We need a floor-mounted six-axis arc welding robot arm for the small and mid-size fabrication shops that buy our welding sources. They get it complete, with wire feeder, torch and a sensor that stops the robot when the torch hits something. It carries 6 kg, with the load's centre up to 80 mm beyond the tool face and 80 mm off its axis, and reaches 1,402 mm from its vertical axis to the wrist centre. Fixtures stand close by, so the wrist centre must also fold in to within 300 mm of the shoulder joint. I want at least ±150° of base swing, 180°/s on the three main axes, 360°/s on the wrist axes, and repeatability of ±0.1 mm.

It has to fit what is already out there: four M16 floor anchors on a 330 mm square, the ISO 9409-1-40-4-M6 tool face, 1.2 mm wire and 350 A. Our existing controller cabinet feeds it with three-phase 200 V and about 2,600 W for the axis motors. Customers' hoists stop at 200 kg, welding gear included. Cables wear out in this trade, so a fitter must be able to change any harness on site without taking a joint apart. Changing a torch neck mustn't mean teaching the program again.

We'll build 1,500 a year. It's a middle-priced product: cost matters, but not ahead of uptime. We're a machine builder with a foundry next door, and the arms are assembled by hand. I'll only pay for hard metal tooling on a part that we need in the thousands.

# The design

**What the load asks of each axis**

The worst static case is the arm stretched out level. The load's centre then lies √(180² + 80²) ≈ 200 mm from the wrist centre. I estimate the moving links at 14 kg (lower arm), 24 kg (elbow with feeder), 7.7 kg (forearm) and 1.9 kg (wrist). The torch set weighs about 2.7 kg and counts within the 6 kg.

- J2: 9.81 × (14×0.30 + 24×0.64 + 7.7×1.03 + 1.9×1.26 + 6×1.44) ≈ 378 N m.
- J3: 9.81 × (24×0.06 + 7.7×0.45 + 1.9×0.68 + 6×0.86) ≈ 111 N m.
- J4 and J5, with the wrist bent square: 9.81 × (6×0.20 + 1.9×0.05) ≈ 13 N m.
- J6: 6 × 9.81 × 0.08 ≈ 4.7 N m.
- J1 carries no weight. The stretched arm has about 50 kg m² and J1's own spinning drive adds some 15, so 10 rad/s² takes 650 N m.

**Links that give 1,402 mm and still fold**

J2 stands 160 mm ahead of J1 and 430 mm up. The lower arm is 580 mm long, J4 lies 125 mm above J3, and the wrist centre is 650 mm along the forearm. Reach is 160 + 580 + √(650² + 125²) = 1,402 mm. With J3 folded 80° from square, the wrist centre comes to 239 mm from J2.

| Question | Chosen | Rejected, and why |
|---|---|---|
| Driving the elbow | Motor and reducer on J3; their 8.8 kg cost J2 50 N m | Motor at the shoulder with a parallel rod: reach and fold need 153° between the arms, which leaves 13.5° to each dead point, where the rod has sin 13.5° = 0.23 of its lever |
| Cables past J2 and J3 | Outside, in 41 mm sleeves | Through the joints: the reducers' bores are 34 mm, and hollow ones would push each motor off its axis |
| Cables past J1 | Up through a hollow reducer | Loop round the 380 mm base: 300° of swing takes up π × 380 × 300/360 = 995 mm of cable |
| Lower arm | Aluminium, about 9 kg | Iron with the same walls: 15 kg more adds 44 N m, and 422 N m exceeds J2's 410 |
| Wire feeder | On the elbow; about 4 kg costs J2 27 N m | On the floor: the torch cable must follow 430 + 580 + 650 mm of arm plus slack, against 974 mm free length now |

The lower arm stands to the right of the forearm's plane and the large motors to the left. The harness therefore has the right side to itself, behind flat covers.

**Motors and reducers against those torques**

| Axis | Drive | Needed, N m | Rated / peak, N m | Top speed |
|---|---|---|---|---|
| J1 | 800 W, gears 78:21, hollow cycloidal 32.54:1 | 650 peak | 340 / 900 | 210°/s |
| J2 | 1 kW, cycloidal 121:1 | 378 | 410 / 1,030 | 210°/s |
| J3 | 500 W, cycloidal 121:1 | 111 | 215 / 610 | 210°/s |
| J4 | 150 W, belt, hollow strain wave, 75:1 | 13 | 15.5 / 46 | 420°/s |
| J5 | 100 W, belt, strain wave, 75:1 | 13 | 15.5 / 34 | 420°/s |
| J6 | 100 W, belt, bevel pair, strain wave, 50:1 | 4.7 | 10 / 23 | 620°/s |

J3's rating, for example, is 2.4 N m × 121 × 0.75 ≈ 218 N m. The reducers' own bearings carry J1 to J3. Every axis motor has a brake and an absolute encoder.

The large motors are rated at 2,000 rpm, which is about 100°/s at the joint. At 210°/s they turn at some 4,200 rpm and give 45 percent of the torque. Full speed is for transfers.

**A wrist with no motors in it**

Both wrist motors lie across the forearm. A belt under each side cover runs to the J5 axis. One drives J5's reducer in the right cheek. The other turns a shaft through the left pivot, and a bevel pair takes it round the corner to J6. A J6 motor in the wrist would drag its power and encoder leads through J5's 280° of swing. The price is that J6 turns when J5 does, so the controller corrects J6's motor by one degree for each degree of J5.

**Stopping J1 in a runaway**

J1 works over ±170°. Just past each end, a steel dog under the turret meets a sleeved S355 pin, bolted into the base from outside. The pin is soft so that it bends. I estimate 450 J absorbed in 8°, against 440 J in the arm and its spinning motor at full speed and reach. That is thin, and it leaves out the push of a motor that still drives. Nor is such a motor held to 210°/s: its top speed of 5,000 rpm turns J1 at 248°/s, and the 440 J become 440 × (248/210)² ≈ 614 J. Its 900 N m peak adds up to 900 × 0.14 ≈ 126 J over the 8°, and 740 J is far more than this pin takes. The stop therefore misses what a runaway asks of it. This pin pushes with up to 27 kN; one that takes 740 J in the same 8° pushes with about 27 × 740/450 ≈ 44 kN. Its size, and whether dog, base, J1's bearing and arm bear that push, must be worked out before release, and the stop tested with the motor driving. The model still has the weaker pin.

**Pieces, and what their processes ask**

| Pieces | Material | Process |
|---|---|---|
| Base, turret | Cast iron | Sand cast with cores, milled |
| Lower arm, elbow, forearm, barrel, wrist | A356 | Sand cast with cores, machined |
| Forearm covers, 3,000 a year | A380 | Die cast |
| Flat covers | DC01, 2 mm | Laser cut |
| Connector plate, motor plates, feeder and torch brackets | S235 | Laser cut; the brackets bent |
| Shafts, trunnion, cable tube, tool flange | C45 | Turned; bearing lands ground |
| J1 wheel and pinion | 16MnCr5 | Hobbed, case-hardened |
| Clamps, J4 bridge, sensor saddle | 6061-T6 | Milled |
| Stop pin / stop dog | S355 / 42CrMo4 | Turned / milled |
| Torch neck: conductor, jacket | Copper, 304 | Bent together |

At 1,500 a year, sand moulds suit the large bodies. They ask for draft, generally 1.5°, and 3 mm of stock on most machined faces. Iron is allowed below J2, where its weight asks no holding torque of any axis.

The load hangs about 80 mm beside the lower arm's box, so the level arm is twisted by 39.6 × 9.81 × 0.08 ≈ 31 N m. I close the section into a cored box with walls of about 7 mm. Four 36 mm windows under the cover hold the core.

Pilots centre the reducers of J1 to J4 and the forearm's root. Diamond pins clock these joints, all but J4's still housing, so a link that was taken off returns to its angle.

Motors, reducers, belts, bearings, seals, feeder, sensor and torch consumables are bought.

**Cables, gas and welding current**

The base harness rises through a 45 mm plastic liner in J1. Only single wires and 2 mm pairs twist there; the gas hose ends in a rotary union. Plug pairs under the turret lid and behind the elbow cover divide the harnesses. The arm harness is laid in from the right. The wrist leads pass through J4's 21 mm bore, small plugs first.

A 12 mm laminate plate insulates the feeder, and a lining insulates the torch chuck. The neck sits on a taper with a key, and a cone-pointed thumb screw draws it home.

**Assembly and service**

The turret, with the J1 reducer, goes onto the base first, then the J1 and J2 drives and the lower arm. The elbow is built on a bench with J4 and hung on J3. Forearm, wrist and belts follow, then harnesses, covers, feeder and torch. Three M12 eye bolts in the turret lift the whole robot.

**Check against the brief**

- 6 kg: met by calculation, on rated static torque, but not yet shown for J2. J2 has only 8 percent in hand, on estimated masses, and 5 kg more at the elbow takes 5 × 9.81 × 0.64 ≈ 31 N m, all of it. So the first arms are to be weighed, and if they are too heavy, the elbow must be lightened or J2's drive enlarged.
- Reach: met, 1,402 mm. Fold: met, 239 mm of 300.
- Base swing: met, ±170° for ±150°.
- Speed: met as top speed, 210°/s for 180 and at least 420°/s for 360. At those speeds J2 and J3 can't hold the stretched arm continuously, and J4 and J5 have less than their rated torque, so the motors' mean load over a welding cycle must be worked out and cycle times are to be tested.
- ±0.1 mm: to be tested.
- Floor anchors, tool face, wire size: met, with four 18 mm holes on a 330 mm square, four M6 on a 40 mm circle, and rolls, liner and tip for 1.2 mm.
- 350 A: sensor, connectors, hose package and nozzle are ordered with that rating; how hot the hose package and the neck get is to be tested.
- Supply: voltage met, power open. The motors take 200 V. Their ratings add up to 2,650 W at the shafts, 2 percent over, and losses come on top, so the controller must limit the total to 2,600 W. Whether your cabinet can do that, I still have to ask.
- 200 kg: met. The pieces as drawn add up to about 167 kg, with the bought ones counted as solid. That is 14.5 kg over my budget of 152.5 kg, and any of it that proves real beyond J2 comes off J2's 8 percent.
- Harness change without opening a joint: met by plug size. The 24-way plug, about 40 mm wide, passes J1's 45 mm liner, and the widest wrist plug, 16 mm, J4's 21 mm bore. The room left for the wires beside them is to be tried on the first robot.
- Crash stop: to be tested.
- Return of the tool point after a neck change: not yet met. The neck's key has 0.09 mm of play at 15 mm radius, which can shift the contact tip, 125 mm off the axis, by 0.09 × 125/15 ≈ 0.75 mm. It needs a closer fit or a side load.
- Cost: not costed; due before release.
- Uptime: not shown. The life of reducers, belts and harnesses must be worked out.

Weak spots still open:

- The harness loops bend to about 35 mm radius at the ends of travel, and the sensor lead to about 13 mm. Both are wearing parts. The lead is 4 mm thick and moving cables want some 7 to 10 diameters, so its loop must be made wider.
- With the torch on, J5 has its full swing only when J6 holds the torch to the side, and J6 its full turns only with the wrist straight. Otherwise the torch's boot meets the forearm. At J6's ends the torch cable is also twisted more than it bears for long. The controller needs limits for both.
- The base harness hangs only 3 to 5 mm clear of the floor, so its length must be checked on the first robots and a support under the deck designed.
- The turret, lower arm and forearm may hold small voids where the metal is thick, so their first castings are to be sectioned.

design.py (build123d, millimetres) builds the pieces and their assembly, and ends with product, the parts list, where each made piece names the folder of its shop programs. Its other words: bodies: what moves as one, the first standing still; joins: how the copies of a body hold; joints: a tree, each at 0 in the pose drawn; after: joints that move first; stops: copies that meet at the end of a range; couples: gears, screws, belts and cables; springs: their two ends; order: each copy with the way it comes from, and how far; show: about six seconds of the product at work; stands: false if it is held, hung or bolted down; mounted: what a wall, door or bench holds; yearly: how many are made in a year; spec: the ratings, loads, sizes and flows of such a product; drives: what moves each axis; tools: tool points with their payload; unit: two parts of one bought reducer or screw; harnesses: wires and cables with their ends, holds and runs, cut to length. Part 1 of 6:

FILE: design.py
"""Six-axis arc welding robot, 6 kg and 1,402 mm, with wire feeder, shock sensor and torch."""
import math
from collections import namedtuple
from functools import cache
from itertools import accumulate

from build123d import *


# ---------------------------------------------------------------- how sizes are written
# A machined feature: it opens toward `way` at `level` on that axis; spots are the other two coordinates, in x, y, z order.
# kinds: drill, tap, ream, bore (a seat with a lead-in), spot (a flat-bottomed seat for a head),
# face and pocket (size is then length, width and corner radius). A fine thread gives its pitch.
Cut = namedtuple("Cut", "kind way level spots size depth pitch", defaults=(None,))
# A turned piece along z from 0: (diameter, length) steps outside and inside; three numbers give a taper.
Turned = namedtuple("Turned", "outside inside edge", defaults=((), 0.3))
Flare = namedtuple("Flare", "start end radius")  # in place of a taper: a quarter circle that runs out of the smaller diameter
Cycloid = namedtuple("Cycloid", "carrier_d length bore pilot_d case flange_d flange carrier_spots carrier_m case_spots case_hole carrier_dowels case_dowels case_dowel_d grease_ways")
Servo = namedtuple("Servo", "body cap")
Receptacle = namedtuple("Receptacle", "d square screws m")


def sin(degrees):
    return math.sin(math.radians(degrees))


def cos(degrees):
    return math.cos(math.radians(degrees))


def polar(radius, angle, centre=(0, 0)):
    return centre[0] + radius * cos(angle), centre[1] + radius * sin(angle)


def ring(pitch_d, count, first=0, centre=(0, 0)):
    return [polar(pitch_d / 2, first + 360 * k / count, centre) for k in range(count)]


def about(centre, spots):
    return [(centre[0] + u, centre[1] + v) for u, v in spots]


def both(*spots):
    """Each spot and its mirror image across the first axis."""
    return [(u, side * v) for u, v in spots for side in (1, -1)]


def belt_centres(belt_length, teeth_a, teeth_b):
    free = belt_length - BELT_PITCH * (teeth_a + teeth_b) / 2
    return (free + math.sqrt(free ** 2 - 2 * (BELT_PITCH * (teeth_a - teeth_b) / math.pi) ** 2)) / 4


# ---------------------------------------------------------------- skeleton
J2_OUT, J2_UP, ARM_LENGTH, J4_OFFSET, FOREARM_LENGTH, FLANGE_OUT = 160, 430, 580, 125, 650, 100
ARM_LEAN, FOREARM_RISE, WRIST_BEND = 36, 34, -117
J1_LIMIT, J4_LIMIT, J5_LIMIT, J6_LIMIT = 170, 180, 140, 360
J2_LIMITS = (-155, 90)
# Between the two arms, from square. The controller counts J3 from the horizontal, where this and J2 give its -170 to +190.
J3_LIMITS = (-80, 100)
J3_STOPS = (-81, 100.5)  # where the buffers meet their pads
SHOULDER, ELBOW_PIVOT, J3_CENTRE, FORK = (J2_OUT, J2_UP), (ARM_LENGTH, 0), (0, -J4_OFFSET), (FOREARM_LENGTH, 0)
CENTRE = [(0, 0)]


# Each link's frame has x along the link and y across the robot, to its left.
def arm_on_turret(lean):
    return Pos(J2_OUT, 0, J2_UP) * Rot(0, -90 - lean, 0)


def elbow_on_arm(opening):
    return Pos(ARM_LENGTH, 0, 0) * Rot(0, 90 - opening, 0) * Pos(0, 0, J4_OFFSET)


GROUND = Location()
ARM = arm_on_turret(ARM_LEAN)
ELBOW = ARM * elbow_on_arm(FOREARM_RISE - ARM_LEAN)
WRIST = ELBOW * Pos(FOREARM_LENGTH, 0, 0) * Rot(0, -WRIST_BEND, 0)

# ---------------------------------------------------------------- shop sizes
DRAFT, STOCK, LEAD_IN, SHEET, UNIT_GAP = 1.5, 3, 0.5, 2, 0.1
SLIP, PILOT_SLIP, PRESS = 0.04, 0.08, 0.004  # play of small and large pilots; interference at bearings
DIAMOND, PIN_PRESS = (0.35, 0.7), 0.02  # the half diagonals of a diamond pin's head, in diameters; the interference of its p6 shank
WASHER, LARGE_WASHER, EARTH_WASHER, EARTH_NUT, EARTH_LUG, GAS_NUT = (6.4, 12, 1.6), (8.4, 16, 1.6), (5.3, 10, 0.6), (5, 8, 4.7), 0.8, (12, 18, 6)
PITCH, FINE_PITCH = {3: 0.5, 4: 0.7, 5: 0.8, 6: 1, 8: 1.25, 10: 1.5, 12: 1.75, 16: 2}, 1.5
CLEAR = {3: 3.4, 4: 4.5, 5: 5.5, 6: 6.6, 8: 9, 10: 11, 16: 18}
CAP_HEAD = {3: (5.5, 2.5), 4: (7, 3), 5: (8.5, 4), 6: (10, 5), 8: (13, 6), 10: (16, 8), 16: (24, 14)}  # ISO 4762: head, key
DRILL_POINT = 140
COVER_Y = -158  # the three harness covers lie in one plane
SLEEVE_D, SLEEVE_Y = 41, -134

# ---------------------------------------------------------------- drives
SERVO_SQUARE, SERVO_FLANGE, SERVO_PILOT, SERVO_PCD, SERVO_CAP = 130, 12, (110, 4), 145, 88
SERVO_SHAFT, SERVO_KEY, SERVO_ROTOR_D, SERVO_SOCKETS = (19, 40), (6, 12), 66, (-14, 14)
SOCKET_PAD, PLUG_THREAD, PLUG, PLUG_TAIL = 12, (17, 8), (22, 30), (15, 26, 20)  # tail: diameter, length, height
SERVOS = {"J1": Servo(body=92, cap=26), "J2": Servo(body=156, cap=44), "J3": Servo(body=122, cap=36)}
SERVO_RELIEF = 42  # the case's corners are fluted from here outward, for the screws
SERVO_CLIP = (-26, 60)  # the case's thread for a cable clip: across, and ahead of the encoder's cap
SMALL_SQUARE, SMALL_PILOT, SMALL_SPOTS = 40, (30, 2.5), ring(46, 4, 45)
SMALL_SERVOS = {"J4": (106, 150), "J5": (94, 100), "J6": (94, 100)}  # length and watts
SMALL_SOCKETS, SMALL_MOUTH = [(-38, (10.3, 7.3)), (-56, (16.2, 4.9))], -24  # power and encoder
SHAFT_D, SMALL_SHAFT = 8, 25
KEY, KEY_SEAT, KEYWAY = (3, 10), 1.8, 1.4  # DIN 6885: width and length, depth in the shaft, depth in the hub
KEY_TOP = SHAFT_D / 2 - KEY_SEAT + KEY[0]
J1_MOTOR_ANGLE, J1_MODULE, J1_WHEEL_TEETH, J1_PINION_TEETH, BACKLASH = 105, 2, 78, 21, 0.1
J1_MOTOR = polar(J1_MODULE * (J1_WHEEL_TEETH + J1_PINION_TEETH) / 2, J1_MOTOR_ANGLE)
J1_MOTOR_SPOTS = ring(SERVO_PCD, 4, 45, J1_MOTOR)
J1_RATIO, CYCLOID_RATIO, WAVE_RATIOS = 32.54, 121, {"J4": 50, "J5": 100, "J6": 50}
J2_RING = [polar(73.5, 198 + 11 * k) for k in (-10, -9, -8, -7, -6, -4, -2, 0, 2, 4, 6, 7, 8, 9, 10)]
# Each reducer's case and carrier are centred by a pilot and clocked by one diamond pin.
RV1 = Cycloid(176, 68, 57, 188, (8, 60), 222, (22, 46), ring(132, 8, 22.5), 10, ring(206, 8, J1_MOTOR_ANGLE + 22.5), 11, ring(132, 1), ring(206, 1, J1_MOTOR_ANGLE + 180), 8, [(0, 79)])
RV2 = Cycloid(118, 65, 34, 136, (8, 57), 159, (20, 41), ring(84, 8), 10, J2_RING, 6, ring(84, 1, 22.5), [polar(73.5, 18)], 6, [polar(50, 247.5)])
RV3 = Cycloid(94, 62, 34, 113, (8, 54), 133, (18, 37), ring(70, 8, 22.5), 8, ring(123, 16, 11.25), 5.5, ring(70, 1, 90), ring(123, 1), 5, [])
CARRIER_THREAD, CARRIER_DOWEL_D, CYCLOID_DISC, CASE_SEAL_Z, INPUT_SLEEVE, INPUT_STEM_D, INPUT_GAP, INPUT_SCREW_Z = 20, 8, 4, 5, (32, 36), 20, 7, 12
BIG_MOTOR_Y, J2_CARRIER_Y, J3_CARRIER_Y = 15, -22, -84
INPUT_SEAL, TUBE_SEAL = (32, 45, 7), (55, 70, 8)
O_RING_CORD, FACE_GLAND, O_RING_GROOVE = 2, 1.5, (1.6, 2.7)  # squeezed by a quarter on a face, and by a fifth in a groove of this depth and width
O_RINGS = {"Tube": 64, "Motor": 105, "Carrier": 52, "Wrist": 36, "Trunnion": 59, "Neck": 20, "Grease way": 7,
           **{f"J{axis} case": unit.pilot_d - 2 * O_RING_CORD for axis, unit in enumerate((RV1, RV2, RV3), 1)}}  # bores
CARRIER_GLAND = (O_RINGS["Carrier"] + 2 * O_RING_CORD + 0.5, FACE_GLAND)
# Grease is pressed in on one side of each cycloidal reducer, and the old comes out on the other: at J1 and J2 through a way in the carrier's face.
GREASE_WAY, GREASE_GLAND = 6, (O_RINGS["Grease way"] + 2 * O_RING_CORD + 0.5, FACE_GLAND)
SMALL_BEARING, THIN_BEARING = (8, 10.6, 16, 5), (25, 28.8, 37, 7)  # 688 and 6805, sealed on both sides: bore, land, outside, width
# Only inner rings are pressed, on ground k5 lands. Outer rings slide in H7 seats, and float where a reducer's bearing locates the shaft.
SMALL_SEAT, THIN_SEAT, THIN_JOURNAL, FLOAT, END_PLAY = SMALL_BEARING[2], THIN_BEARING[2], THIN_BEARING[0] + PRESS, 0.5, 0.1
SHAFT_SEAL, BOND_PLAY = (10, 14, 3), 0.03
BELT_PITCH, BELT_WIDTH, BELT_BACK, BELT_CORD = 3, 6, 1.2, 0.38
MOTOR_TEETH, J4_TEETH, J5_TEETH, J6_TEETH = 36, 54, 27, 36
J4_BELT, J5_BELT, J6_BELT = 237, 432, 654
GROOVE_DEPTH, GROOVE_R, GROOVE_FLANK, TOOTH_TIP_R = 1.28, 0.91, 7.5, 0.3  # pulley grooves for 3M belts, ISO 13050

# ---------------------------------------------------------------- base
BASE_R, BASE_H, BASE_WALL = 190, 138, 10
DECK = (38, 50)
BASE_RIB, BASE_HUB_R, DECK_HOLE, DECK_COLLAR = 10, 84, 60, (64, 2)
BOX_REAR, BOX_FRONT, BOX_W, BOX_H = -272, -151, 204, 121
BOX_WINDOW = (160, 80, 60)  # width, height, middle
HATCH_X, HATCH, HATCH_H, HATCH_WINDOW = BOX_REAR + 30, (54, 182), 146, (38, 152)
ANCHOR_SQUARE, ANCHOR_SHIFT = 330, 28  # floor face: four holes of 18 on a square of 330
ANCHOR_STUD, ANCHOR_WASHER, ANCHOR_NUT = Turned([(16, 40)], edge=1), (17, 30, 3), (16, 24, 14.8)  # the stud is drawn from the floor up
FRONT_FEET, REAR_FEET = (both((ANCHOR_SHIFT + side * ANCHOR_SQUARE / 2, ANCHOR_SQUARE / 2)) for side in (1, -1))
FOOT_H, FOOT_R, REAR_FOOT_R, FOOT_ROOT, GUSSET_H, GUSSET_T = 22, 34, 25, 58, 56, 10
# Just past each end of J1, a steel dog under the turret meets a sleeved pin, which is bolted into the base's left side from outside and drawn out there
# to be looked at or renewed. In a runaway the pin's whole taper bends, at 19 to 27 kN, and takes up 450 J in 8 degrees; at full speed, reach and load
# the arm carries 440 J. A motor that still drives makes it 740 J, which this pin doesn't take; a stronger one is still to be worked out.
# The pin lies along y of its frame, and the dog along y of its own
STOP_TURN, STOP_Z, STOP_FACE, STOP_BOSS_D, STOP_BORE = 15, 80, 220, 94, 56
STOP_FRAME, DOG_FRAME = Rot(0, 0, STOP_TURN), Rot(0, 0, STOP_TURN + 180)
STOP_FLANGE, STOP_SPOTS, STOP_SLEEVE = (88, 15), ring(72, 4, 45), (17.4, 26, 25)
STOP_PIN = Turned([STOP_FLANGE, (STOP_BORE - SLIP, 5), Flare(36, 28, 4), (28, 18, 56), (18, 33)], edge=0.8)
STOP_PIN_CUTS = {"screws": Cut("drill", "-Z", 0, STOP_SPOTS, CLEAR[8], STOP_FLANGE[1] + 1)}
DOG_R, DOG_PLATE, DOG_TOOTH, DOG_SPOTS = 120, (80, 26, 22), (16, 26), [(-27, 0), (27, 0)]  # its inner face; length, width, height; thickness, height
DOG_LUG_Z, DOG_LUG = 108, [(-106, 50, 4), (106, 50, 4), (106, 115, 8), (0, 198, 156), (-106, 115, 8)]
DOG_CUTS = {"heads": Cut("spot", "-Z", 0, DOG_SPOTS, 17, 10.5), "screws": Cut("drill", "-Z", 10.5, DOG_SPOTS, CLEAR[10], DOG_PLATE[2] - 10)}
J1_OUTLET_Z, GALLERY_R = 33, 13  # J1's old grease leaves by a drilling under the deck
BASE_BOND, BOND_X, BOND_BOSS_D = (34, 72), -BASE_R - 8, 24  # the base's own earth lug, in the connector box
BOX_WALL_R = BASE_R - 3  # a wall shuts the connector box off from the well
PLATE_SPOTS = [(y, z) for y in (-89, 89) for z in (16, 60, 104)]
PLATE, PLATE_T = (196, 112, 60), 4
POWER_SHELL, SIGNAL_SHELL, SOCKET_BACK, STANDOFF_D = Receptacle(57, 63.5, 49.2, 4), Receptacle(35, 41.3, 31.8, 3), 14, 4.2  # MIL-DTL-5015 shells 36 and 22
POST_FLATS, POST_M, POST_THREAD, SHORT_POST, LONG_POST = 10, 6, 7, 30, 100  # the harness is tied to hexagon pillars
BOX_FLOOR, BASE_TIE = 8, (BOX_REAR + 68, 16)
POWER_SOCKET, SIGNAL_SOCKET, GAS_INLET, EARTH_STUD = (-6, 54), (54, 54), (-58, 40), (-58, 78)
BOARD, BOARD_SPOTS, BOARD_DROP = (34, 148, 1.6), [(0, -69), (0, 69), (11, 0)], 10
CELL_HOLDER, HOLDER_PEGS = (-5, -8), [(-11, -31.2), (1, 15.2)]
TUBE_FLANGE = (69, 4)
BASE_CUTS = {
    "drains": Cut("drill", "-Z", DECK[0] - 1, ring(280, 4, 60), 6.6, 18),
    "sole": Cut("face", "-Z", -5, [(-25, 0)], (520, 410, 0), 5),
    "carrier heads": Cut("spot", "-Z", DECK[0] - 2, RV1.carrier_spots, 18, 3),
    "carrier": Cut("drill", "-Z", DECK[0] + 1, RV1.carrier_spots, CLEAR[10], 16),
    "tie post": Cut("tap", "-Z", 0, [BASE_TIE], POST_M, BOX_FLOOR + 3),
    "anchors": Cut("drill", "-Z", 0, FRONT_FEET + REAR_FEET, CLEAR[16], FOOT_H + 2),
    "rim": Cut("spot", "+Z", BASE_H + STOCK, CENTRE, 2 * BASE_R + 42, STOCK),
    "hatch": Cut("face", "+Z", HATCH_H + STOCK, [(HATCH_X, 0)], (60, 190, 0), STOCK),
    "reducer": Cut("bore", "+Z", DECK[1] + 5, CENTRE, RV1.carrier_d, 5),
    "tube": Cut("bore", "+Z", DECK[1], CENTRE, *TUBE_FLANGE),
    "bush collar": Cut("spot", "+Z", DECK[1] - TUBE_FLANGE[1], CENTRE, *DECK_COLLAR),
    "bush": Cut("spot", "+Z", DECK[1] - TUBE_FLANGE[1] - DECK_COLLAR[1], CENTRE, DECK_HOLE, 8),
    "grease gland": Cut("spot", "+Z", DECK[1], RV1.grease_ways, *GREASE_GLAND),
    "grease way": Cut("drill", "+Z", DECK[1], RV1.grease_ways, GREASE_WAY, DECK[1] - J1_OUTLET_Z),
    "dowel": Cut("ream", "+Z", DECK[1], RV1.carrier_dowels, CARRIER_DOWEL_D, 8),
    "anchor heads": Cut("spot", "+Z", FOOT_H + 8, FRONT_FEET + REAR_FEET, 32, 10),
    "lid": Cut("tap", "+Z", HATCH_H, both((HATCH_X - 19, 83), (HATCH_X + 19, 83)), 5, 10),
    "back": Cut("face", "-X", BOX_REAR - 6, [(0, 60)], (220, 130, 0), 6),
    "plate": Cut("tap", "-X", BOX_REAR, PLATE_SPOTS, 5, 10),
    "bond face": Cut("spot", "-X", BOND_X - STOCK, [BASE_BOND], BOND_BOSS_D + 2, STOCK),
    "bond": Cut("tap", "-X", BOND_X, [BASE_BOND], 5, 11),
    "station's clip": Cut("tap", "-Y", 1 - BOX_W / 2, [(BOX_REAR + 28, 70)], 4, 6),
    "outlet plug": Cut("tap", "+Y", BASE_R, [(0, J1_OUTLET_Z)], 12, 14, FINE_PITCH),
    "outlet": Cut("drill", "+Y", BASE_R, [(0, J1_OUTLET_Z)], 10, BASE_R - RV1.grease_ways[0][1] + 2),
}
STOP_CUTS = {  # in the pin's frame
    "face": Cut("face", "+Y", STOP_FACE + STOCK, [(0, STOP_Z)], (STOP_BOSS_D + 4, STOP_BOSS_D + 4, 0), STOCK),
    "pin": Cut("bore", "+Y", STOP_FACE, [(0, STOP_Z)], STOP_BORE, 66),
    "screws": Cut("tap", "+Y", STOP_FACE, about((0, STOP_Z), STOP_SPOTS), 8, 23),
}

# ---------------------------------------------------------------- turret
DISC, DISC_EDGE, FOOT_BLEND = (141, 158), 4, 16
DISC_PLAN = [(0, 0, BASE_R), (*polar(55, 18), 156)]
# The disc swells toward the left: (distance that way, height, radius).
SWELL_TURN, SWELL = 60, [(90, DISC[1], 200), (204, 190, 100)]
SKIRT_R, TURRET_FLOOR, GEAR_ROOF, J1_MOTOR_Z = 118, 155, 136, 160
J1_CASE_Z = DECK[1] + RV1.flange[1]
LID_Z, LID_FRONT, LID_RIGHT, TURRET_WALL = 280, 68, -96, 8
HOUSING_PLAN = [(-178, 0, 130), (-126, -110, 30), (-76, -142, 20), (74, -142, 30), (74, 186, 26), (-116, 186, 30)]
# On the right a haunch runs down from under the hub into the side box; J2's forward buffer meets the slope over its nose.
# z, x at the pillar, x and y of the outer corner, its radius
HAUNCH_ROWS = [(148, 164, 150, -116, 48), (166, 162, 149, -116, 46), (190, 163, 155, -118, 40), (204, 169, 168, -118, 30), (218, 174, 176.5, -118, 24), (242, 172, 167, -116, 22),
               (260, 169, 158, -108, 26), (284, 166, 143, -88, 30), (308, 163, 128, -68, 32), (332, 160, 116, -52, 32), (356, 156, 106, -40, 32)]
HAUNCH_BLEND = 12
HAUNCH_CORE = (82, 200, 256, 316)  # ahead of the lid, the haunch is cored higher up: from and to in x, and in z
# On the left a cheek ties the pillar to the motor's housing
CHEEK_ROWS = [(148, 168, 132, 146, 50), (200, 166, 124, 138, 50), (244, 162, 116, 118, 46), (268, 154, 108, 100, 44), (288, 146, 98, 82, 40), (300, 138, 92, 68, 36)]
LID_OPENING = [(-155, 0, 110), (-120, -78, 14), (52, -78, 14), (52, 169, 18), (-100, 169, 18)]
LID_SPOTS = [(-124, -87), (-146, 58), (-105, 171), (58, 168), (60, 72), (59, -86), (-30, -87)]
SIDE_BOX = [(-88, 154, 4), (60, 154, 10), (135, 205, 12), (135, 253, 10), (55, 290, 24), (-88, 290, 6)]
SIDE_BOX_Y, SIDE_FLANGE = -100, 13
SIDE_WINDOW = [(-68, 182, 10), (70, 184, 14), (126, 228, 4), (126, 241, 4), (52, 275, 4), (30, 268, 10), (-40, 268, 8), (-40, 222, 8), (-68, 216, 8)]
SIDE_SPOTS = [(-79, 277), (-79, 254), (-79, 169), (39, 171), (121, 209), (34, 281)]
SIDE_PLUG = (-58, 239)
TURRET_CLAMP, CLAMP_SLANT = (86, 246), 65
PILLAR_R, PILLAR_Y, PILLAR_FOOT, PILLAR_EDGE, BUTTRESS_Y = 90, (-44, 20), (70, 178), 13, 72
PILLAR_FLANK = [(BUTTRESS_Y, 352, 50), (44, 416, 260), (PILLAR_Y[1], 530, 0)]  # y, z, radius: its left side sweeps in toward the top, round the motor's flange
PILLAR_ROOF, ROOM_ROOF, SIDE_PASSAGE, GROMMET_WALL = 349, LID_Z - 14, 256, 10
HUB_TIE, LEAD_TIE = (-122, -42), (30, -24)
GAS_UNION, UNION_PORTS = (15, -66), (40, 18, 12)  # the height of its turning inlet
ZERO_BLOCK_X, ZERO_BLOCK, ZERO_BLOCK_SPOTS = BASE_R + 6, (16, 54, 10), both((0, 12))
# The robot is slung from three M12 eye bolts, two behind and one on the pillar, which come out once it stands.
LIFTING_SPOTS, LIFTING_BOSS_D = [(-106, -112), (-150, 118)], 32
PILLAR_EYE, PILLAR_EYE_Z = (J2_OUT, -12), J2_UP + PILLAR_R + 3
GREASE_PORTS = [polar(72, 200), polar(72, 302)]
# The grommets are split and grip their leads: bore, groove, rim. Without its grommet, the pillar's hole passes J2's plugs
J2_GROMMET, PILLAR_GROMMET, GROMMET = (J2_OUT, 312), (12.5, 42, 48), (12.5, 18, 24)
J2_GREASE, J2_PORT_Y = about(SHOULDER, RV2.grease_ways)[0], J2_CARRIER_Y + 8
MOTOR_BAY = ((J2_OUT, J2_UP + 24), SERVO_SQUARE + 6, 184, 15)  # middle, width, height, corner radius; it is open at the top
TURRET_CUTS = {
    "skirt": Cut("face", "-Z", J1_CASE_Z - STOCK, CENTRE, (280, 280, 0), STOCK),
    "gear room": Cut("spot", "-Z", J1_CASE_Z, CENTRE, 180, GEAR_ROOF - J1_CASE_Z),
    "J1 pilot": Cut("bore", "-Z", J1_CASE_Z, CENTRE, RV1.pilot_d, 16),
    "tube": Cut("spot", "-Z", GEAR_ROOF, CENTRE, 60, 24),
    "tube seal": Cut("bore", "-Z", GEAR_ROOF, CENTRE, *TUBE_SEAL[1:]),
    "J1 case": Cut("tap", "-Z", J1_CASE_Z, RV1.case_spots, 10, 19),
    "grease": Cut("tap", "-Z", GEAR_ROOF - STOCK, GREASE_PORTS, 8, 25),
    "J1 dowel": Cut("ream", "-Z", J1_CASE_Z, RV1.case_dowels, RV1.case_dowel_d, 10),
    "zero block seat": Cut("pocket", "-Z", DISC[0] - 1, [(ZERO_BLOCK_X + 4, 0)], (36, 68, 8), 3),
    "zero block": Cut("tap", "-Z", DISC[0] + 2, about((ZERO_BLOCK_X, 0), ZERO_BLOCK_SPOTS), 6, 11),
    "rear eyes": Cut("tap", "+Z", LID_Z, LIFTING_SPOTS, 12, 24),
    "pillar eye": Cut("tap", "+Z", PILLAR_EYE_Z, [PILLAR_EYE], 12, 24),
    "lid": Cut("tap", "+Z", LID_Z, LID_SPOTS, 5, 10),
    "tie posts": Cut("tap", "+Z", TURRET_FLOOR, [HUB_TIE, LEAD_TIE, GAS_UNION], POST_M, 9),
    "J1 motor seat": Cut("pocket", "+Z", J1_MOTOR_Z + 4, [J1_MOTOR], (136, 136, 11), 4),
    "J1 motor pilot": Cut("bore", "+Z", J1_MOTOR_Z, [J1_MOTOR], SERVO_PILOT[0], SERVO_PILOT[1] + FACE_GLAND),
    "pinion": Cut("spot", "+Z", J1_MOTOR_Z - SERVO_PILOT[1] - FACE_GLAND, [J1_MOTOR], 52, 37.5),
    "J1 motor, through": Cut("tap", "+Z", J1_MOTOR_Z, J1_MOTOR_SPOTS[:2], 8, 26),
    "J1 motor, blind": Cut("tap", "+Z", J1_MOTOR_Z, J1_MOTOR_SPOTS[2:], 8, 16),  # these stand over the grease
    "J2 motor seat": Cut("pocket", "+Y", BIG_MOTOR_Y + STOCK, [MOTOR_BAY[0]], MOTOR_BAY[1:], STOCK),
    "J2 motor pilot": Cut("bore", "+Y", BIG_MOTOR_Y, [SHOULDER], SERVO_PILOT[0], 5),
    "J2 motor": Cut("tap", "+Y", BIG_MOTOR_Y, ring(SERVO_PCD, 4, 45, SHOULDER), 8, 16),
    "J2 carrier heads": Cut("spot", "+Y", BIG_MOTOR_Y - 5, ring(84, 8, 0, SHOULDER), 18, 12),
    "J2 carrier": Cut("drill", "+Y", J2_CARRIER_Y + 20, ring(84, 8, 0, SHOULDER), CLEAR[10], 25),
    "grommet": Cut("spot", "+Y", BUTTRESS_Y + 1, [J2_GROMMET], PILLAR_GROMMET[1], 14),
    "side": Cut("pocket", "-Y", COVER_Y - 18, [(24, DISC[1] + 0.5 + 72)], (250, 144, 11), 18),
    "side cover": Cut("tap", "-Y", COVER_Y, SIDE_SPOTS, 5, 10),
    "vent": Cut("tap", "-Y", COVER_Y, [SIDE_PLUG], 12, SIDE_FLANGE + 4, FINE_PITCH),
    "hub right": Cut("spot", "-Y", PILLAR_Y[0] - 4, [SHOULDER], 2 * PILLAR_R + 2, 7),
    "J2 case room": Cut("spot", "-Y", -41, [SHOULDER], RV2.pilot_d + 4, 13),
    "J2 pilot": Cut("bore", "-Y", J2_CARRIER_Y - 6, [SHOULDER], RV2.carrier_d, 6),
    "J2 input": Cut("spot", "-Y", J2_CARRIER_Y, [SHOULDER], 38, 34),
    "J2 O-ring": Cut("spot", "-Y", J2_CARRIER_Y, [SHOULDER], *CARRIER_GLAND),
    "J2 seal": Cut("bore", "-Y", J2_CARRIER_Y + FACE_GLAND, [SHOULDER], *INPUT_SEAL[1:]),
    "J2 dowel": Cut("ream", "-Y", J2_CARRIER_Y, about(SHOULDER, RV2.carrier_dowels), CARRIER_DOWEL_D, 10),
    "J2 grease gland": Cut("spot", "-Y", J2_CARRIER_Y, [J2_GREASE], *GREASE_GLAND),
    "J2 grease way": Cut("drill", "-Y", J2_CARRIER_Y, [J2_GREASE], GREASE_WAY, J2_PORT_Y - J2_CARRIER_Y + 6),
    "J2 port plug": Cut("tap", "-X", PILLAR_FOOT[0], [(J2_PORT_Y, J2_GREASE[1])], 12, 14, FINE_PITCH),
    "J2 port": Cut("drill", "-X", PILLAR_FOOT[0], [(J2_PORT_Y, J2_GREASE[1])], 7, round(J2_GREASE[0]) - PILLAR_FOOT[0] + 5),
}
DOG_MIDDLE, DOG_SEAT_Z = (0, DOG_R + DOG_PLATE[1] / 2), J1_CASE_Z + DOG_PLATE[2]
DOG_SEAT_CUTS = {  # in the dog's frame; the pocket's walls take the blow
    "dog corners": Cut("spot", "-Z", DOG_LUG_Z, [(side * (DOG_PLATE[0] / 2 - 3), DOG_R + 3) for side in (1, -1)], 10, DOG_SEAT_Z - DOG_LUG_Z),
    "dog pocket": Cut("pocket", "-Z", DOG_LUG_Z, [(0, DOG_R + DOG_PLATE[1])], (DOG_PLATE[0] + 0.1, 2 * DOG_PLATE[1], 6.5), DOG_SEAT_Z - DOG_LUG_Z),
    "dog": Cut("tap", "-Z", DOG_SEAT_Z, about(DOG_MIDDLE, DOG_SPOTS), 10, 22),
}
ZERO_BLOCK_CUTS = {"heads": Cut("spot", "-Z", 0, ZERO_BLOCK_SPOTS, 11, 6.5), "screws": Cut("drill", "-Z", 6.5, ZERO_BLOCK_SPOTS, CLEAR[6], 5)}
J1_TUBE = Turned([(TUBE_FLANGE[0] - SLIP, TUBE_FLANGE[1] - FACE_GLAND), (O_RINGS["Tube"] - 0.5, FACE_GLAND), (TUBE_SEAL[0], 100)], [(58, 49, 4), (49, 100)], 0.5)
TUBE_LINER = Turned([(48.9, 68), (48.9, 49.08, 2), (49.08, 30), (54, 8)], [(48, 45, 6), (45, 94), (45, 47, 4), (47, 53, 4)], 0.3)  # the harness turns in it
# The tube's flange shuts this bush into the deck, and the harness bends round its bell mouth, clear of the iron
DECK_BUSH = Turned([(DECK_HOLE - 0.2, 12), (DECK_COLLAR[0] - 0.4, DECK_COLLAR[1] - 0.1)], [Flare(58, 45, 6.5), (45, 5.4), (45, 47, 2)], 0.5)
J1_SLEEVE_Z, J1_WHEEL_Z, J1_WHEEL_SPOTS = 100, 121, ring(82, 6)
J1_SLEEVE = Turned([(102, 5), (96, J1_WHEEL_Z - J1_SLEEVE_Z - 5), (68 - SLIP, 5)], [(RV1.bore, J1_WHEEL_Z - J1_SLEEVE_Z + 5)], 0.5)
J1_WHEEL = Turned([(J1_MODULE * (J1_WHEEL_TEETH + 2), 12)], [(68, 6), (132, 6)], 0.4)
J1_WHEEL_CUTS = {"screws": Cut("drill", "+Z", 6, J1_WHEEL_SPOTS, CLEAR[5], 8)}
J1_PINION = Turned([(J1_MODULE * (J1_PINION_TEETH + 2), 14), (36, 16)], [(SERVO_SHAFT[0], 30)], 0.4)
J1_PINION_CUTS = {"set screw": Cut("tap", "+X", 18, [(0, 23)], 5, 8)}
KEYWAY_TOP = 12.3  # DIN 6885 on a shaft of 19

# ---------------------------------------------------------------- lower arm; its z points to its back
ARM_INNER, ARM_PARTING, ARM_FLOOR, ARM_DECK, ARM_RAMP, ARM_WALL = -78, -84, -99, -108, (62, 92), 7
# x, front and back at the parting, front and back at the outer edge, y of the outer edge at the front and at the back
ARM_ROWS = [(0, -60, 62, -52, 52, -94, -96), (25, -70, 86, -50, 78, -103, -136), (55, -69, 104, -38, 98, -122, -150), (90, -58, 111, -26, 106, -148, -157),
            (130, -44, 115, -18, 111, -161, -162), (200, -27, 117, -15, 113, -163, -163), (290, -18, 121, -13, 117, -163, -163), (400, -15, 125, -11, 121, -163, -163),
            (450, -17, 124, -12, 120, -161, -161), (490, -28, 104, -21, 100, -148, -148), (530, -50, 82, -44, 79, -127, -127), (560, -60, 68, -57, 66, -113, -113),
            (580, -62, 62, -59, 59, -108, -108)]
J2_HUB_R, J2_HUB_Y, DOME_R, DOME_Y = 87, (-43, -87), 66, -98
J2_HUB = [(0, J2_HUB_Y[0] + STOCK), (J2_HUB_R - 1, J2_HUB_Y[0] + STOCK), (J2_HUB_R, ARM_PARTING + 1), (J2_HUB_R, ARM_PARTING - 1), (J2_HUB_R - 2, J2_HUB_Y[1]), (0, J2_HUB_Y[1])]
J3_HUB_R, J3_HUB_Y, HUB_CAP_Y, HUB_CAP_D, HUB_CAP_SPOTS = 65, (-77, -110), -105, 92, ring(72, 2)
CHANNEL = [(-20, -56, 0), (22, -38, 60), (72, -8, 120), (140, 0, 200), (470, 2, 60), (548, -50, 60), (631, -50, 48), (631, 50, 48),
           (560, 50, 40), (455, 110, 90), (300, 105, 0), (80, 96, 70), (-20, 44, 0)]
# Behind the harness's channel the arm is a cored, closed box. Its belly is lower at the back, where the feeder's bracket passes
BELLY_ROWS = [(50, -60, 92, -48, -67), (90, -52, 105, -48, -67), (130, -39, 109, -48, -67), (200, -22, 111, -48, -67), (290, -13, 115, -48, -67),
              (400, -10, 119, -48, -67), (450, -11, 116, -60, -69), (480, -14, 102, -74, -76)]  # x, front, back, y of the crest and of the back
BELLY_CREST, BELLY_FLANK, CORE_ENDS, CORE_WINDOWS, CORE_WINDOW_D = (32, 40), 66, (96, 466), [(170 + 80 * k, 31) for k in range(4)], 36
CORE_FRONT = -28  # toward the root the arm's front leans in, and the core keeps a full wall from it
ARM_COVER = [(142, -6, 6), (442, -3, 6), (444, 56, 20), (461, 116, 8), (114, 107, 8), (126, 60, 20)]
ARM_COVER_SPOTS = [(153, 4), (343, 8), (432, 9), (450, 106), (340, 103), (126, 97)]
ARM_CLAMPS, ARM_GREASE = [(169, 54), (398, 58)], [(-40, -3), (52, 6), ELBOW_PIVOT]
ARM_BOND, ARM_BOND_Y = (300, 86), ARM_DECK - 8  # the arm's own earth lug, under its cover
BUFFER, BUFFER_STUD, BUFFER_Y, BUFFER_BOSS_D, BUFFER_SEAT = (28, 20), 10, -90, 24, (52, 26, 11)
FRONT_BUFFERS = [(175, -48), (484, -44)]  # x and z of the seats for J2 forward and J3 folded
BACK_BUFFER, BACK_BUFFER_Z = (200, -114), 114  # laid back 91.7 degrees, the arm sets it on the turret's side box
ELBOW_BUFFER = (BUFFER_Y - 2, 30)  # on the elbow's back; opened, it meets a fin on the arm
J2_CASE_Y = J2_CARRIER_Y - RV2.flange[1]
ARM_CUTS = {
    "drains": Cut("drill", "+Y", BELLY_ROWS[0][3] + 1, CORE_WINDOWS, 6.6, 13),
    "J2 rim": Cut("spot", "+Y", J2_HUB_Y[0] + STOCK, CENTRE, 180, STOCK),
    "J2 skirt": Cut("spot", "+Y", J2_HUB_Y[0], CENTRE, RV2.flange_d + 2, J2_HUB_Y[0] - J2_CASE_Y),
    "J2 pilot": Cut("bore", "+Y", J2_CASE_Y, CENTRE, RV2.pilot_d, 17),
    "J2 gear room": Cut("spot", "+Y", J2_CASE_Y - 17, CENTRE, RV2.carrier_d + 3, 9),
    "J3 face": Cut("spot", "+Y", J3_HUB_Y[0] + STOCK, [ELBOW_PIVOT], 136, STOCK),
    "J3 pilot": Cut("bore", "+Y", J3_HUB_Y[0], [ELBOW_PIVOT], RV3.carrier_d, J3_HUB_Y[0] - J3_CARRIER_Y),
    "J3 O-ring": Cut("spot", "+Y", J3_CARRIER_Y, [ELBOW_PIVOT], *CARRIER_GLAND),
    "J2 dowel": Cut("ream", "+Y", J2_CASE_Y, RV2.case_dowels, RV2.case_dowel_d, 10),
    "J3 dowel": Cut("ream", "+Y", J3_CARRIER_Y, about(ELBOW_PIVOT, [(x, -y) for x, y in RV3.carrier_dowels]), CARRIER_DOWEL_D, 10),
    "buffer seats": Cut("pocket", "-Y", BUFFER_Y - 11, [(x, z - BUFFER_SEAT[1] / 2) for x, z in FRONT_BUFFERS], BUFFER_SEAT, 28),
    **{f"J{k} buffer": Cut("tap", "-Z", z, [(x, BUFFER_Y)], 8, 13) for k, (x, z) in enumerate(FRONT_BUFFERS, 2)},
    "back buffer seat": Cut("pocket", "-Y", BACK_BUFFER[1] - 40, [(BACK_BUFFER[0], BACK_BUFFER_Z + BUFFER_SEAT[1] / 2)], BUFFER_SEAT, 55),
    "back buffer": Cut("tap", "+Z", BACK_BUFFER_Z, [BACK_BUFFER], 8, 18),
    "cover face": Cut("face", "-Y", COVER_Y - 6, [(290, 55)], (400, 160, 0), 6),
    "cover": Cut("tap", "-Y", COVER_Y, ARM_COVER_SPOTS, 5, 10),
    "J2 ring heads": Cut("spot", "-Y", J2_CASE_Y - 52, J2_RING, WASHER[1] + 1, 30),
    "J2 ring": Cut("drill", "-Y", J2_CASE_Y - 22, J2_RING, CLEAR[6], 23),
    "hub cap seat": Cut("spot", "-Y", HUB_CAP_Y - STOCK, [ELBOW_PIVOT], HUB_CAP_D + 1, STOCK),
    "hub cap": Cut("tap", "-Y", HUB_CAP_Y, [(ARM_LENGTH + x, z) for x, z in HUB_CAP_SPOTS], 5, 10),
    "J3 ring heads": Cut("spot", "-Y", HUB_CAP_Y, about(ELBOW_PIVOT, RV3.carrier_spots), LARGE_WASHER[1] + 1, J3_CARRIER_Y - 11 - HUB_CAP_Y),
    "J3 ring": Cut("drill", "-Y", J3_CARRIER_Y - 11, about(ELBOW_PIVOT, RV3.carrier_spots), CLEAR[8], 12),
    "grease heads": Cut("spot", "-Y", HUB_CAP_Y, ARM_GREASE, 15, ARM_FLOOR + 2 - HUB_CAP_Y),
    "grease": Cut("tap", "-Y", ARM_FLOOR + 2, ARM_GREASE, 8, 16),
    "bond face": Cut("spot", "-Y", ARM_BOND_Y - STOCK, [ARM_BOND], BOND_BOSS_D + 2, STOCK),
    "bond": Cut("tap", "-Y", ARM_BOND_Y, [ARM_BOND], 5, 10.5),
}
CLAMP, CLAMP_SCREWS = (70, 14, SLEEVE_Y - COVER_Y), 58  # length, thickness, height
CLAMP_BORE = SLEEVE_D - 1
CLAMP_NARROW = 44  # screw distance on the arm's cover
CLAMP_CUTS = {"through": Cut("tap", "+Y", CLAMP[2], [(side * CLAMP_SCREWS / 2, 0) for side in (1, -1)], 5, CLAMP[2] + 2)}
ARM_CLAMP_CUTS = {"cap": CLAMP_CUTS["through"]._replace(depth=11), "cover": Cut("tap", "-Y", 0, [(side * CLAMP_NARROW / 2, 0) for side in (1, -1)], 5, 9.5)}
CLAMP_CAP_CUTS = {"heads": Cut("spot", "-Y", 0, CLAMP_CUTS["through"].spots, 9.5, 8), "screws": Cut("drill", "-Y", 8, CLAMP_CUTS["through"].spots, CLEAR[5], 17)}

# ---------------------------------------------------------------- elbow; the origin is on J4, above J3
ELBOW_REAR, ELBOW_FRONT, ELBOW_TOP, ELBOW_UNDER, ELBOW_LEFT, ELBOW_RIGHT, ELBOW_WALL = -64, 152, 64, -57, 85, -75, 7
ELBOW_HUB_R, NOSE_R, NOSE_X = 78, 66, 166
# x, left, top, bottom, upper and lower corner radius
ELBOW_ROWS = [(ELBOW_REAR - 5, ELBOW_LEFT, 63.5, -58, 6, 6), (-20, ELBOW_LEFT, 63.5, -58, 10, 10), (60, ELBOW_LEFT, 63.5, -58, 22, 28), (110, 84, 63.5, -63, 32, 42),
              (135, 80, 63.5, -66, 42, 48), (160, 61, 60, -60, 54, 54)]
# z, rear, front, right, front corner radius
THROAT_ROWS = [(-180, -48, 48, -52, 8), (-160, -62, 64, -52, 12), (-142, -68, 90, -53, 18), (-126, -69, 116, -54, 22), (-98, -69, 140, -55, 26), (-84, -69, 147, -71, 26),
               (-70, -69, 150, -74, 26), (20, -69, 150, -74, 26)]
THROAT_ROOM = [(62, -44, 3), (84, -92, 10), (88, -128, 6), (128, -96, 10), (130, -44, 3)]
CABLE_BOX = [(-67.5, ELBOW_TOP, 10), (-67.5, 1, 24), (76, -75, 22), (ELBOW_FRONT + 1, -75, 12), (ELBOW_FRONT + 1, ELBOW_TOP, 12)]
ELBOW_WINDOW = [(-37, 46, 8), (-37, 6, 8), (0, -22, 6), (76, -60, 10), (131, -50, 10), (131, 46, 10)]
ELBOW_SPOTS, ELBOW_CLAMP = [(141, 48), (141, -60), (-48, 47), (-48, 12)], (38, -30)
BACK_WINDOW, BACK_COVER = (13, 2, 126, 90), (8, 3, 148, 116)  # middle y and z, width, height
BACK_SPOTS, BACK_SEAM = about(BACK_COVER, both((-66, 52), (0, 52), (66, 52))), 0.4
BACK_GROMMETS, ELBOW_TIE = about(BACK_COVER, [(35, 0), (-35, 0)]), (-14, -14)  # the cover's two halves close round the grommets
COUPLING = (8, 12, 14)  # the sensor's bulkhead coupling: its mouths' diameter, and how far they stand inside and outside of the wall's face
J4_WEB, J4_SEAT, J4_HOUSING, J4_OUTPUT, J4_WAVE = 137, 142, (110, 22), (85, 38), (38, 29, 29)
J4_HOUSING_SPOTS, J4_OUTPUT_SPOTS = ring(101, 8, 22.5), ring(72, 8, 22.5)
J4_MOTOR_Y = belt_centres(J4_BELT, J4_TEETH, MOTOR_TEETH)
BRIDGE_X, BRIDGE_T, BRIDGE_SPOTS = 103, 9, [(16, 35), (16, -35), (-38, 0)]
MOTOR_PLATE, PLATE_SLOT, PLATE_SCREW = (44, 66, 3), (9, 4.5), 27
# Through the window beside it, J4's belt is led onto the motor's pulley, and pulled tight with a spring balance on the motor's shaft
BELT_WINDOW, BELT_WINDOW_SIZE, BELT_COVER, BELT_COVER_Y, BELT_COVER_SPOTS = (113, 0), (34, 48, 8), (58, 62, 8), 86, ring(47, 2)
CLIP_BORE, CLIP_WALL, CLIP_W, CLIP_TAB = 12.5, 1.5, 12, (13, 2)  # the tab: from the screw to the loop's middle, and its thickness
HUB_CLIP = (-9, -J4_OFFSET)
BRIDGE_OUTLINE = [(-46, 12, 6), (-46, -12, 6), (4, -41, 8), (62, -41, 5), (62, -21, 2), (29, -21, 5), (29, 21, 5), (62, 21, 2), (62, 41, 5), (4, 41, 8)]
BRIDGE_CUTS = {
    "bearing": Cut("bore", "+Z", BRIDGE_T, CENTRE, THIN_SEAT, THIN_BEARING[3] + FLOAT),
    "shaft": Cut("spot", "+Z", BRIDGE_T - THIN_BEARING[3] - FLOAT, CENTRE, 33, 2.5),
    "screws": Cut("drill", "+Z", BRIDGE_T, BRIDGE_SPOTS, CLEAR[4], BRIDGE_T + 0.5),
    "motor": Cut("tap", "+Z", BRIDGE_T, both((J4_MOTOR_Y, PLATE_SCREW)), 4, BRIDGE_T + 1.5),
}
FEEDER_TILT, PAD_FRONT, PAD_TOP, PAD_ROWS, PAD_W, PAD_Y = 8, 146, 72, (-24, -150), 22, 52
TILTED = Rot(0, -FEEDER_TILT, 0)
FEEDER = ELBOW * TILTED * Pos(PAD_FRONT, 0, PAD_TOP)
BRACKET_SPOTS, EYE_SPOT = [(PAD_ROWS[0], -30), (PAD_ROWS[0], 42), (PAD_ROWS[1], 18), (PAD_ROWS[1], 42)], (PAD_ROWS[0] + 2, 16)
EYE_SHANK, EYE_COLLAR = 18, 22  # this eye lifts the upper arm; the whole robot is slung from the turret
J3_CASE_Y = J3_CARRIER_Y + RV3.flange[1]
J3_GREASE = (J3_CASE_Y + 22.5, -J4_OFFSET)  # the old grease comes out here

ELBOW_CUTS = {
    "side": Cut("face", "-Y", COVER_Y - STOCK, [(43, -6)], (230, 150, 0), STOCK),
    "side cover": Cut("tap", "-Y", COVER_Y, ELBOW_SPOTS, 5, 10),
    "J3 skirt": Cut("spot", "-Y", ELBOW_RIGHT - 1, [J3_CENTRE], RV3.flange_d + 2, J3_CASE_Y - ELBOW_RIGHT + 1),
    "J3 pilot": Cut("bore", "-Y", J3_CASE_Y, [J3_CENTRE], RV3.pilot_d, 18),
    "J3 gear room": Cut("spot", "-Y", J3_CASE_Y + 18, [J3_CENTRE], 100, 9),
    "J3 input": Cut("spot", "-Y", J3_CASE_Y + 27, [J3_CENTRE], 38, 32),
    "J3 seal": Cut("bore", "-Y", J3_CASE_Y + 27, [J3_CENTRE], *INPUT_SEAL[1:]),
    "J3 case": Cut("tap", "-Y", J3_CASE_Y, ring(123, 16, 11.25, J3_CENTRE), 5, 13),
    "J3 dowel": Cut("ream", "-Y", J3_CASE_Y, about(J3_CENTRE, RV3.case_dowels), RV3.case_dowel_d, 8),
    "J3 motor seat": Cut("pocket", "+Y", BIG_MOTOR_Y + STOCK, [(0, -J4_OFFSET - 12)], (180, 156, 11), STOCK),
    "J3 motor pilot": Cut("bore", "+Y", BIG_MOTOR_Y, [J3_CENTRE], SERVO_PILOT[0], 5),
    "J3 motor": Cut("tap", "+Y", BIG_MOTOR_Y, ring(SERVO_PCD, 4, 45, J3_CENTRE), 8, 16),
    "sensor coupling": Cut("tap", "+Y", ELBOW_LEFT, [(0, 39)], 12, ELBOW_WALL + 3, FINE_PITCH),
    "tie post": Cut("tap", "+Y", ELBOW_LEFT, [ELBOW_TIE], POST_M, ELBOW_WALL + 3),
    "belt cover face": Cut("face", "+Y", BELT_COVER_Y + STOCK, [BELT_WINDOW], (BELT_COVER[0] + 8, BELT_COVER[1] + 8, 0), STOCK),
    "belt window": Cut("pocket", "+Y", BELT_COVER_Y, [BELT_WINDOW], BELT_WINDOW_SIZE, 15),
    "belt cover": Cut("tap", "+Y", BELT_COVER_Y, about(BELT_WINDOW, BELT_COVER_SPOTS), 4, 11),
    "fixture": Cut("drill", "+X", J4_WEB, ring(73, 6, 30), 6.6, 6),
    "nose": Cut("face", "+X", NOSE_X + STOCK, CENTRE, (140, 140, 0), STOCK),
    "J4 pilot": Cut("bore", "+X", NOSE_X, CENTRE, J4_HOUSING[0], NOSE_X - J4_SEAT),
    "J4 housing": Cut("tap", "+X", J4_SEAT, J4_HOUSING_SPOTS, 4, 14),
    "back": Cut("pocket", "-X", ELBOW_REAR - 6, [(14, 9)], (172, 136, 11), 6),
    "back cover": Cut("tap", "-X", ELBOW_REAR, BACK_SPOTS, 5, 10),
    "buffer seat": Cut("spot", "-X", ELBOW_REAR - STOCK, [ELBOW_BUFFER], 30, STOCK),
    "buffer": Cut("tap", "-X", ELBOW_REAR, [ELBOW_BUFFER], 8, 13),
    "grease head": Cut("spot", "-X", -ELBOW_HUB_R, [J3_GREASE], 15, 6),
    "grease": Cut("tap", "-X", 6 - ELBOW_HUB_R, [J3_GREASE], 8, 25),
    "clip seat": Cut("spot", "-X", -ELBOW_HUB_R, about(HUB_CLIP, [(CLIP_TAB[0] / 2, 0)]), 30, 2),
    "clip": Cut("tap", "-X", 2 - ELBOW_HUB_R, [HUB_CLIP], 5, 10),
    "bridge seats": Cut("spot", "-X", BRIDGE_X + BRIDGE_T - STOCK, BRIDGE_SPOTS, 15, STOCK),
    "bridge": Cut("tap", "-X", BRIDGE_X + BRIDGE_T, BRIDGE_SPOTS, 4, 9),
}
PAD_CUTS = {  # in the tilted frame
    "pads": Cut("face", "+Z", PAD_TOP + 5, [(PAD_FRONT + x, 0) for x in PAD_ROWS], (PAD_W + 6, 2 * PAD_Y + 6, 0), 5),
    "bracket": Cut("tap", "+Z", PAD_TOP, [(PAD_FRONT + x, y) for x, y in BRACKET_SPOTS], 6, 20),
    "eye": Cut("tap", "+Z", PAD_TOP, [(PAD_FRONT + EYE_SPOT[0], EYE_SPOT[1])], 8, 15),
}

# ---------------------------------------------------------------- forearm
BARREL_X, BARREL_D, BARREL_LENGTH, BARREL_WEB_T = NOSE_X + 1, 130, 105, 8
BARREL = Turned([(BARREL_D, BARREL_LENGTH)], [(114, 8), (J4_OUTPUT[0], 5), (32, BARREL_WEB_T), (98, 84)], 0.6)
BARREL_WEB = BARREL_X + 21
# A straight bit passes over, under and beside the forearm to four root screws; the four behind its corners take a ball-ended bit, which leans 8 degrees in the scoops.
ROOT_X, ROOT_T, ROOT_PCD, ROOT_PILOT = BARREL_X + BARREL_LENGTH, 8, 119, (98, 4)
ROOT_SPOTS = ring(ROOT_PCD, 8)
J4_SHAFT_SPOTS = ring(44, 4)
BARREL_CUTS = {
    "output": Cut("drill", "+Z", BARREL_WEB - BARREL_X, J4_OUTPUT_SPOTS, CLEAR[5], 9),
    "shaft": Cut("tap", "+Z", BARREL_WEB - BARREL_X, J4_SHAFT_SPOTS, 4, 9.5),
    "forearm": Cut("tap", "+Z", BARREL_LENGTH, ROOT_SPOTS, 5, 10),
    "output dowel": Cut("ream", "-Z", BARREL_WEB - BARREL_X - BARREL_WEB_T, ring(72, 1), 4, 4),
    "forearm dowel": Cut("ream", "+Z", BARREL_LENGTH, ring(ROOT_PCD, 1, 22.5), 4, 8),
}
BARREL_PLUG, BARREL_PLUG_TURN = Cut("tap", "+X", BARREL_D / 2, [(0, 46)], 8, 19), Rot(0, 0, 144)
J4_SHAFT = Turned([(THIN_JOURNAL, BRIDGE_T), (27.5, BARREL_WEB - BRIDGE_X - BRIDGE_T - 5), (32 - SLIP, 5), (54, 5)], [(21, BARREL_WEB - BRIDGE_X + 2), (21, 27, 3)], 0.5)
J4_SHAFT_CUTS = {"screws": Cut("drill", "+Z", BARREL_WEB - BRIDGE_X + 5, J4_SHAFT_SPOTS, CLEAR[4], 6)}
FORE_H, FORE_Y, FORE_START, FORE_NOSE, FORE_WALL = 46, 54, 309, FOREARM_LENGTH + 6, 6  # half height and half width
NECK_R, NECK_END, NECK_BORE = (50, 43), 356, 68
FORK_ROOT, FORK_GAP, FORK_BOSS, FORK_BOSS_R = 542, 47, 36, 45  # the bosses stay within the wrist's machined sides
FORE_WINDOW, FORE_TIE, FORE_TIE_BOSS = (330, 526, 60), (408, -30), 9  # the window: from, to, height
COVER_SPOTS = both((318, 37), (428, 37), (580, 37)) + [(FOREARM_LENGTH + 46, 0)]
COVER_FLANGE, COVER_H, COVER_WALL, COVER_CROWN, COVER_ROOM = 5, 16, 2.5, (39, 32), 29.5
J5_MOTOR_X = FOREARM_LENGTH - belt_centres(J5_BELT, J5_TEETH, MOTOR_TEETH)
J6_MOTOR_X = FOREARM_LENGTH - belt_centres(J6_BELT, J6_TEETH, MOTOR_TEETH)
MOTOR_SEAT_Y, PULLEY_Y, BELT_Y = 41, 52, 59.25
WAVE_OUTPUT, WAVE_PILOT, WAVE_FLANGE, WAVE_HUB = (60, 20), (64, 4.5), (80, 13, 19), (24, 3)
WAVE_HOUSING_SPOTS, WAVE_OUTPUT_PCD, WAVE_THREAD, WAVE_RACE = ring(73, 8, 22.5), 52, 7, (14, 17.5)
WRIST_SEAT_Y = 32
CHEEK_SEAT_Y = WRIST_SEAT_Y + WAVE_FLANGE[1]
FOREARM_CUTS = {}
for way, side, motor_x in (("-Y", -1, J5_MOTOR_X), ("+Y", 1, J6_MOTOR_X)):
    FOREARM_CUTS |= {
        f"cover face {way}": Cut("face", way, side * (FORE_Y + STOCK), [(510, 0)], (410, 100, 0), STOCK),
        f"cover {way}": Cut("tap", way, side * FORE_Y, COVER_SPOTS, 4, 10),
        f"cheek seat {way}": Cut("spot", way, side * FORE_Y, [FORK], WAVE_FLANGE[0] + 1, FORE_Y - CHEEK_SEAT_Y),
        f"cheek {way}": Cut("tap", way, side * CHEEK_SEAT_Y, ring(73, 8, 22.5, FORK), 3, 10),
        f"motor seat {way}": Cut("pocket", way, side * FORE_Y, [(motor_x, 0)], (MOTOR_PLATE[0] + 8, MOTOR_PLATE[1] + 3, 5), FORE_Y - MOTOR_SEAT_Y),
        f"motor {way}": Cut("tap", way, side * MOTOR_SEAT_Y, both((motor_x, PLATE_SCREW)), 4, 9),
    }
FOREARM_CUTS |= {
    "line bore": Cut("bore", "-Y", -CHEEK_SEAT_Y, [FORK], WAVE_PILOT[0], 2 * CHEEK_SEAT_Y + 1),
    "fork": Cut("pocket", "+Z", FORE_H + 1, [(FOREARM_LENGTH + 3, 0)], (130, 2 * FORK_BOSS, 11), 2 * FORE_H + 2),
    "tie post": Cut("tap", "-Z", -FORE_H, [FORE_TIE], POST_M, FORE_TIE_BOSS + 3),
    "root": Cut("face", "-X", ROOT_X - ROOT_PILOT[1] - STOCK, CENTRE, (140, 140, 0), STOCK),
    "root pilot": Cut("spigot", "-X", ROOT_X - ROOT_PILOT[1], CENTRE, (ROOT_PILOT[0] - PILOT_SLIP, 140), ROOT_PILOT[1]),
    "root screws": Cut("drill", "-X", ROOT_X, ROOT_SPOTS, CLEAR[5], ROOT_T + 2),
    "root dowel": BARREL_CUTS["forearm dowel"]._replace(way="-X", level=ROOT_X, depth=5),
}

# ---------------------------------------------------------------- wrist; x runs along J6
WRIST_R, WRIST_Y, WRIST_FACE = 46, 35, 74
WRIST_NOSE = [(0, 33), (52, 34), (59, 42), (WRIST_FACE + STOCK, 43)]
GEAR_ROOM, WRIST_BORE = (36, 22, 23), 32  # radius, half width, front wall
BEVEL_TEETH, BEVEL_MODULE, BEVEL_FACE, BEVEL_HUB, BEVEL_BACK, BEVEL_SCREW = 24, 1, 5, (18, 22), 25, 18.5
J6_OUTPUT_X = FLANGE_OUT - 10
J6_SEAT_X = J6_OUTPUT_X - WAVE_FLANGE[2]
TRUNNION_D, TRUNNION_SPOTS = 63, ring(42, 8, 22.5)
J5_OUTPUT_SPOTS = ring(WAVE_OUTPUT_PCD, 8)[1:]  # these screws stand in the gear room, and are driven through its far wall
WRIST_CUTS = {}
for way, side, seat in (("-Y", -1, WAVE_OUTPUT[0]), ("+Y", 1, TRUNNION_D + 0.5)):
    WRIST_CUTS |= {
        f"side {way}": Cut("spot", way, side * (WRIST_Y + STOCK), CENTRE, 2 * WRIST_R + 4, STOCK),
        f"seat {way}": Cut("bore", way, side * WRIST_Y, CENTRE, seat, WRIST_Y - WRIST_SEAT_Y),
        f"bore {way}": Cut("bore", way, side * WRIST_SEAT_Y, CENTRE, WRIST_BORE, 11),
    }
WRIST_CUTS |= {
    "trunnion": Cut("tap", "+Y", WRIST_SEAT_Y, TRUNNION_SPOTS, 4, 12),
    "driver ways": Cut("drill", "+Y", WRIST_SEAT_Y, J5_OUTPUT_SPOTS, 6.6, 12),
    "J5 output heads": Cut("spot", "+Y", 1 - GEAR_ROOM[1], J5_OUTPUT_SPOTS, 6, 2.5),
    "J5 output": Cut("drill", "-Y", -WRIST_SEAT_Y, J5_OUTPUT_SPOTS, CLEAR[3], 9.5),
    "O-ring": Cut("spot", "-Y", -WRIST_SEAT_Y, CENTRE, O_RINGS["Wrist"] + 2 * O_RING_CORD + 0.5, FACE_GLAND),
    "nose": Cut("face", "+X", WRIST_FACE + STOCK, CENTRE, (90, 90, 0), STOCK),
    "J6 pilot": Cut("bore", "+X", WRIST_FACE, CENTRE, WAVE_FLANGE[0], WRIST_FACE - J6_SEAT_X),
    "J6 room": Cut("spot", "+X", J6_SEAT_X, CENTRE, WAVE_OUTPUT[0] + 3, 3),
    "bearing": Cut("bore", "+X", 36, CENTRE, SMALL_SEAT + BOND_PLAY, 36 - BEVEL_BACK + FLOAT),
    "shaft": Cut("spot", "+X", BEVEL_BACK - FLOAT, CENTRE, 13, 3.5),
    "J6 housing": Cut("tap", "+X", J6_SEAT_X, WAVE_HOUSING_SPOTS, 3, 7),
    "grease seat": Cut("spot", "+Z", WRIST_R, [(BEVEL_SCREW, 0)], 11, 6.5),
    "grease": Cut("tap", "+Z", WRIST_R - 6.5, [(BEVEL_SCREW, 0)], 6, 13),
}
J6_CAP = Turned([(91, 16.5)], [(WAVE_FLANGE[0] + 0.2, 2.5), (WAVE_PILOT[0] + 0.4, 9), (WAVE_OUTPUT[0] + 1, 5)], 0.8)
J6_CAP_X = WRIST_FACE + 0.5
J6_CAP_CUTS = {"heads": Cut("spot", "+Z", 16.5, WAVE_HOUSING_SPOTS, 6, 6), "screws": Cut("drill", "+Z", 10.5, WAVE_HOUSING_SPOTS, CLEAR[3], 8.5)}
# Tool face: ISO 9409-1-40-4-M6.
TOOL_SPOTS, TOOL_DOWEL, TOOL_RECESS, J6_OUTPUT_TURN = ring(40, 4, 45), [(0, 20)], (25, 6), 22.5
TOOL_FLANGE = Turned([(WAVE_HUB[0] - SLIP, 2), (WAVE_OUTPUT[0], 3), (50, 7)], [(0, 6), TOOL_RECESS])
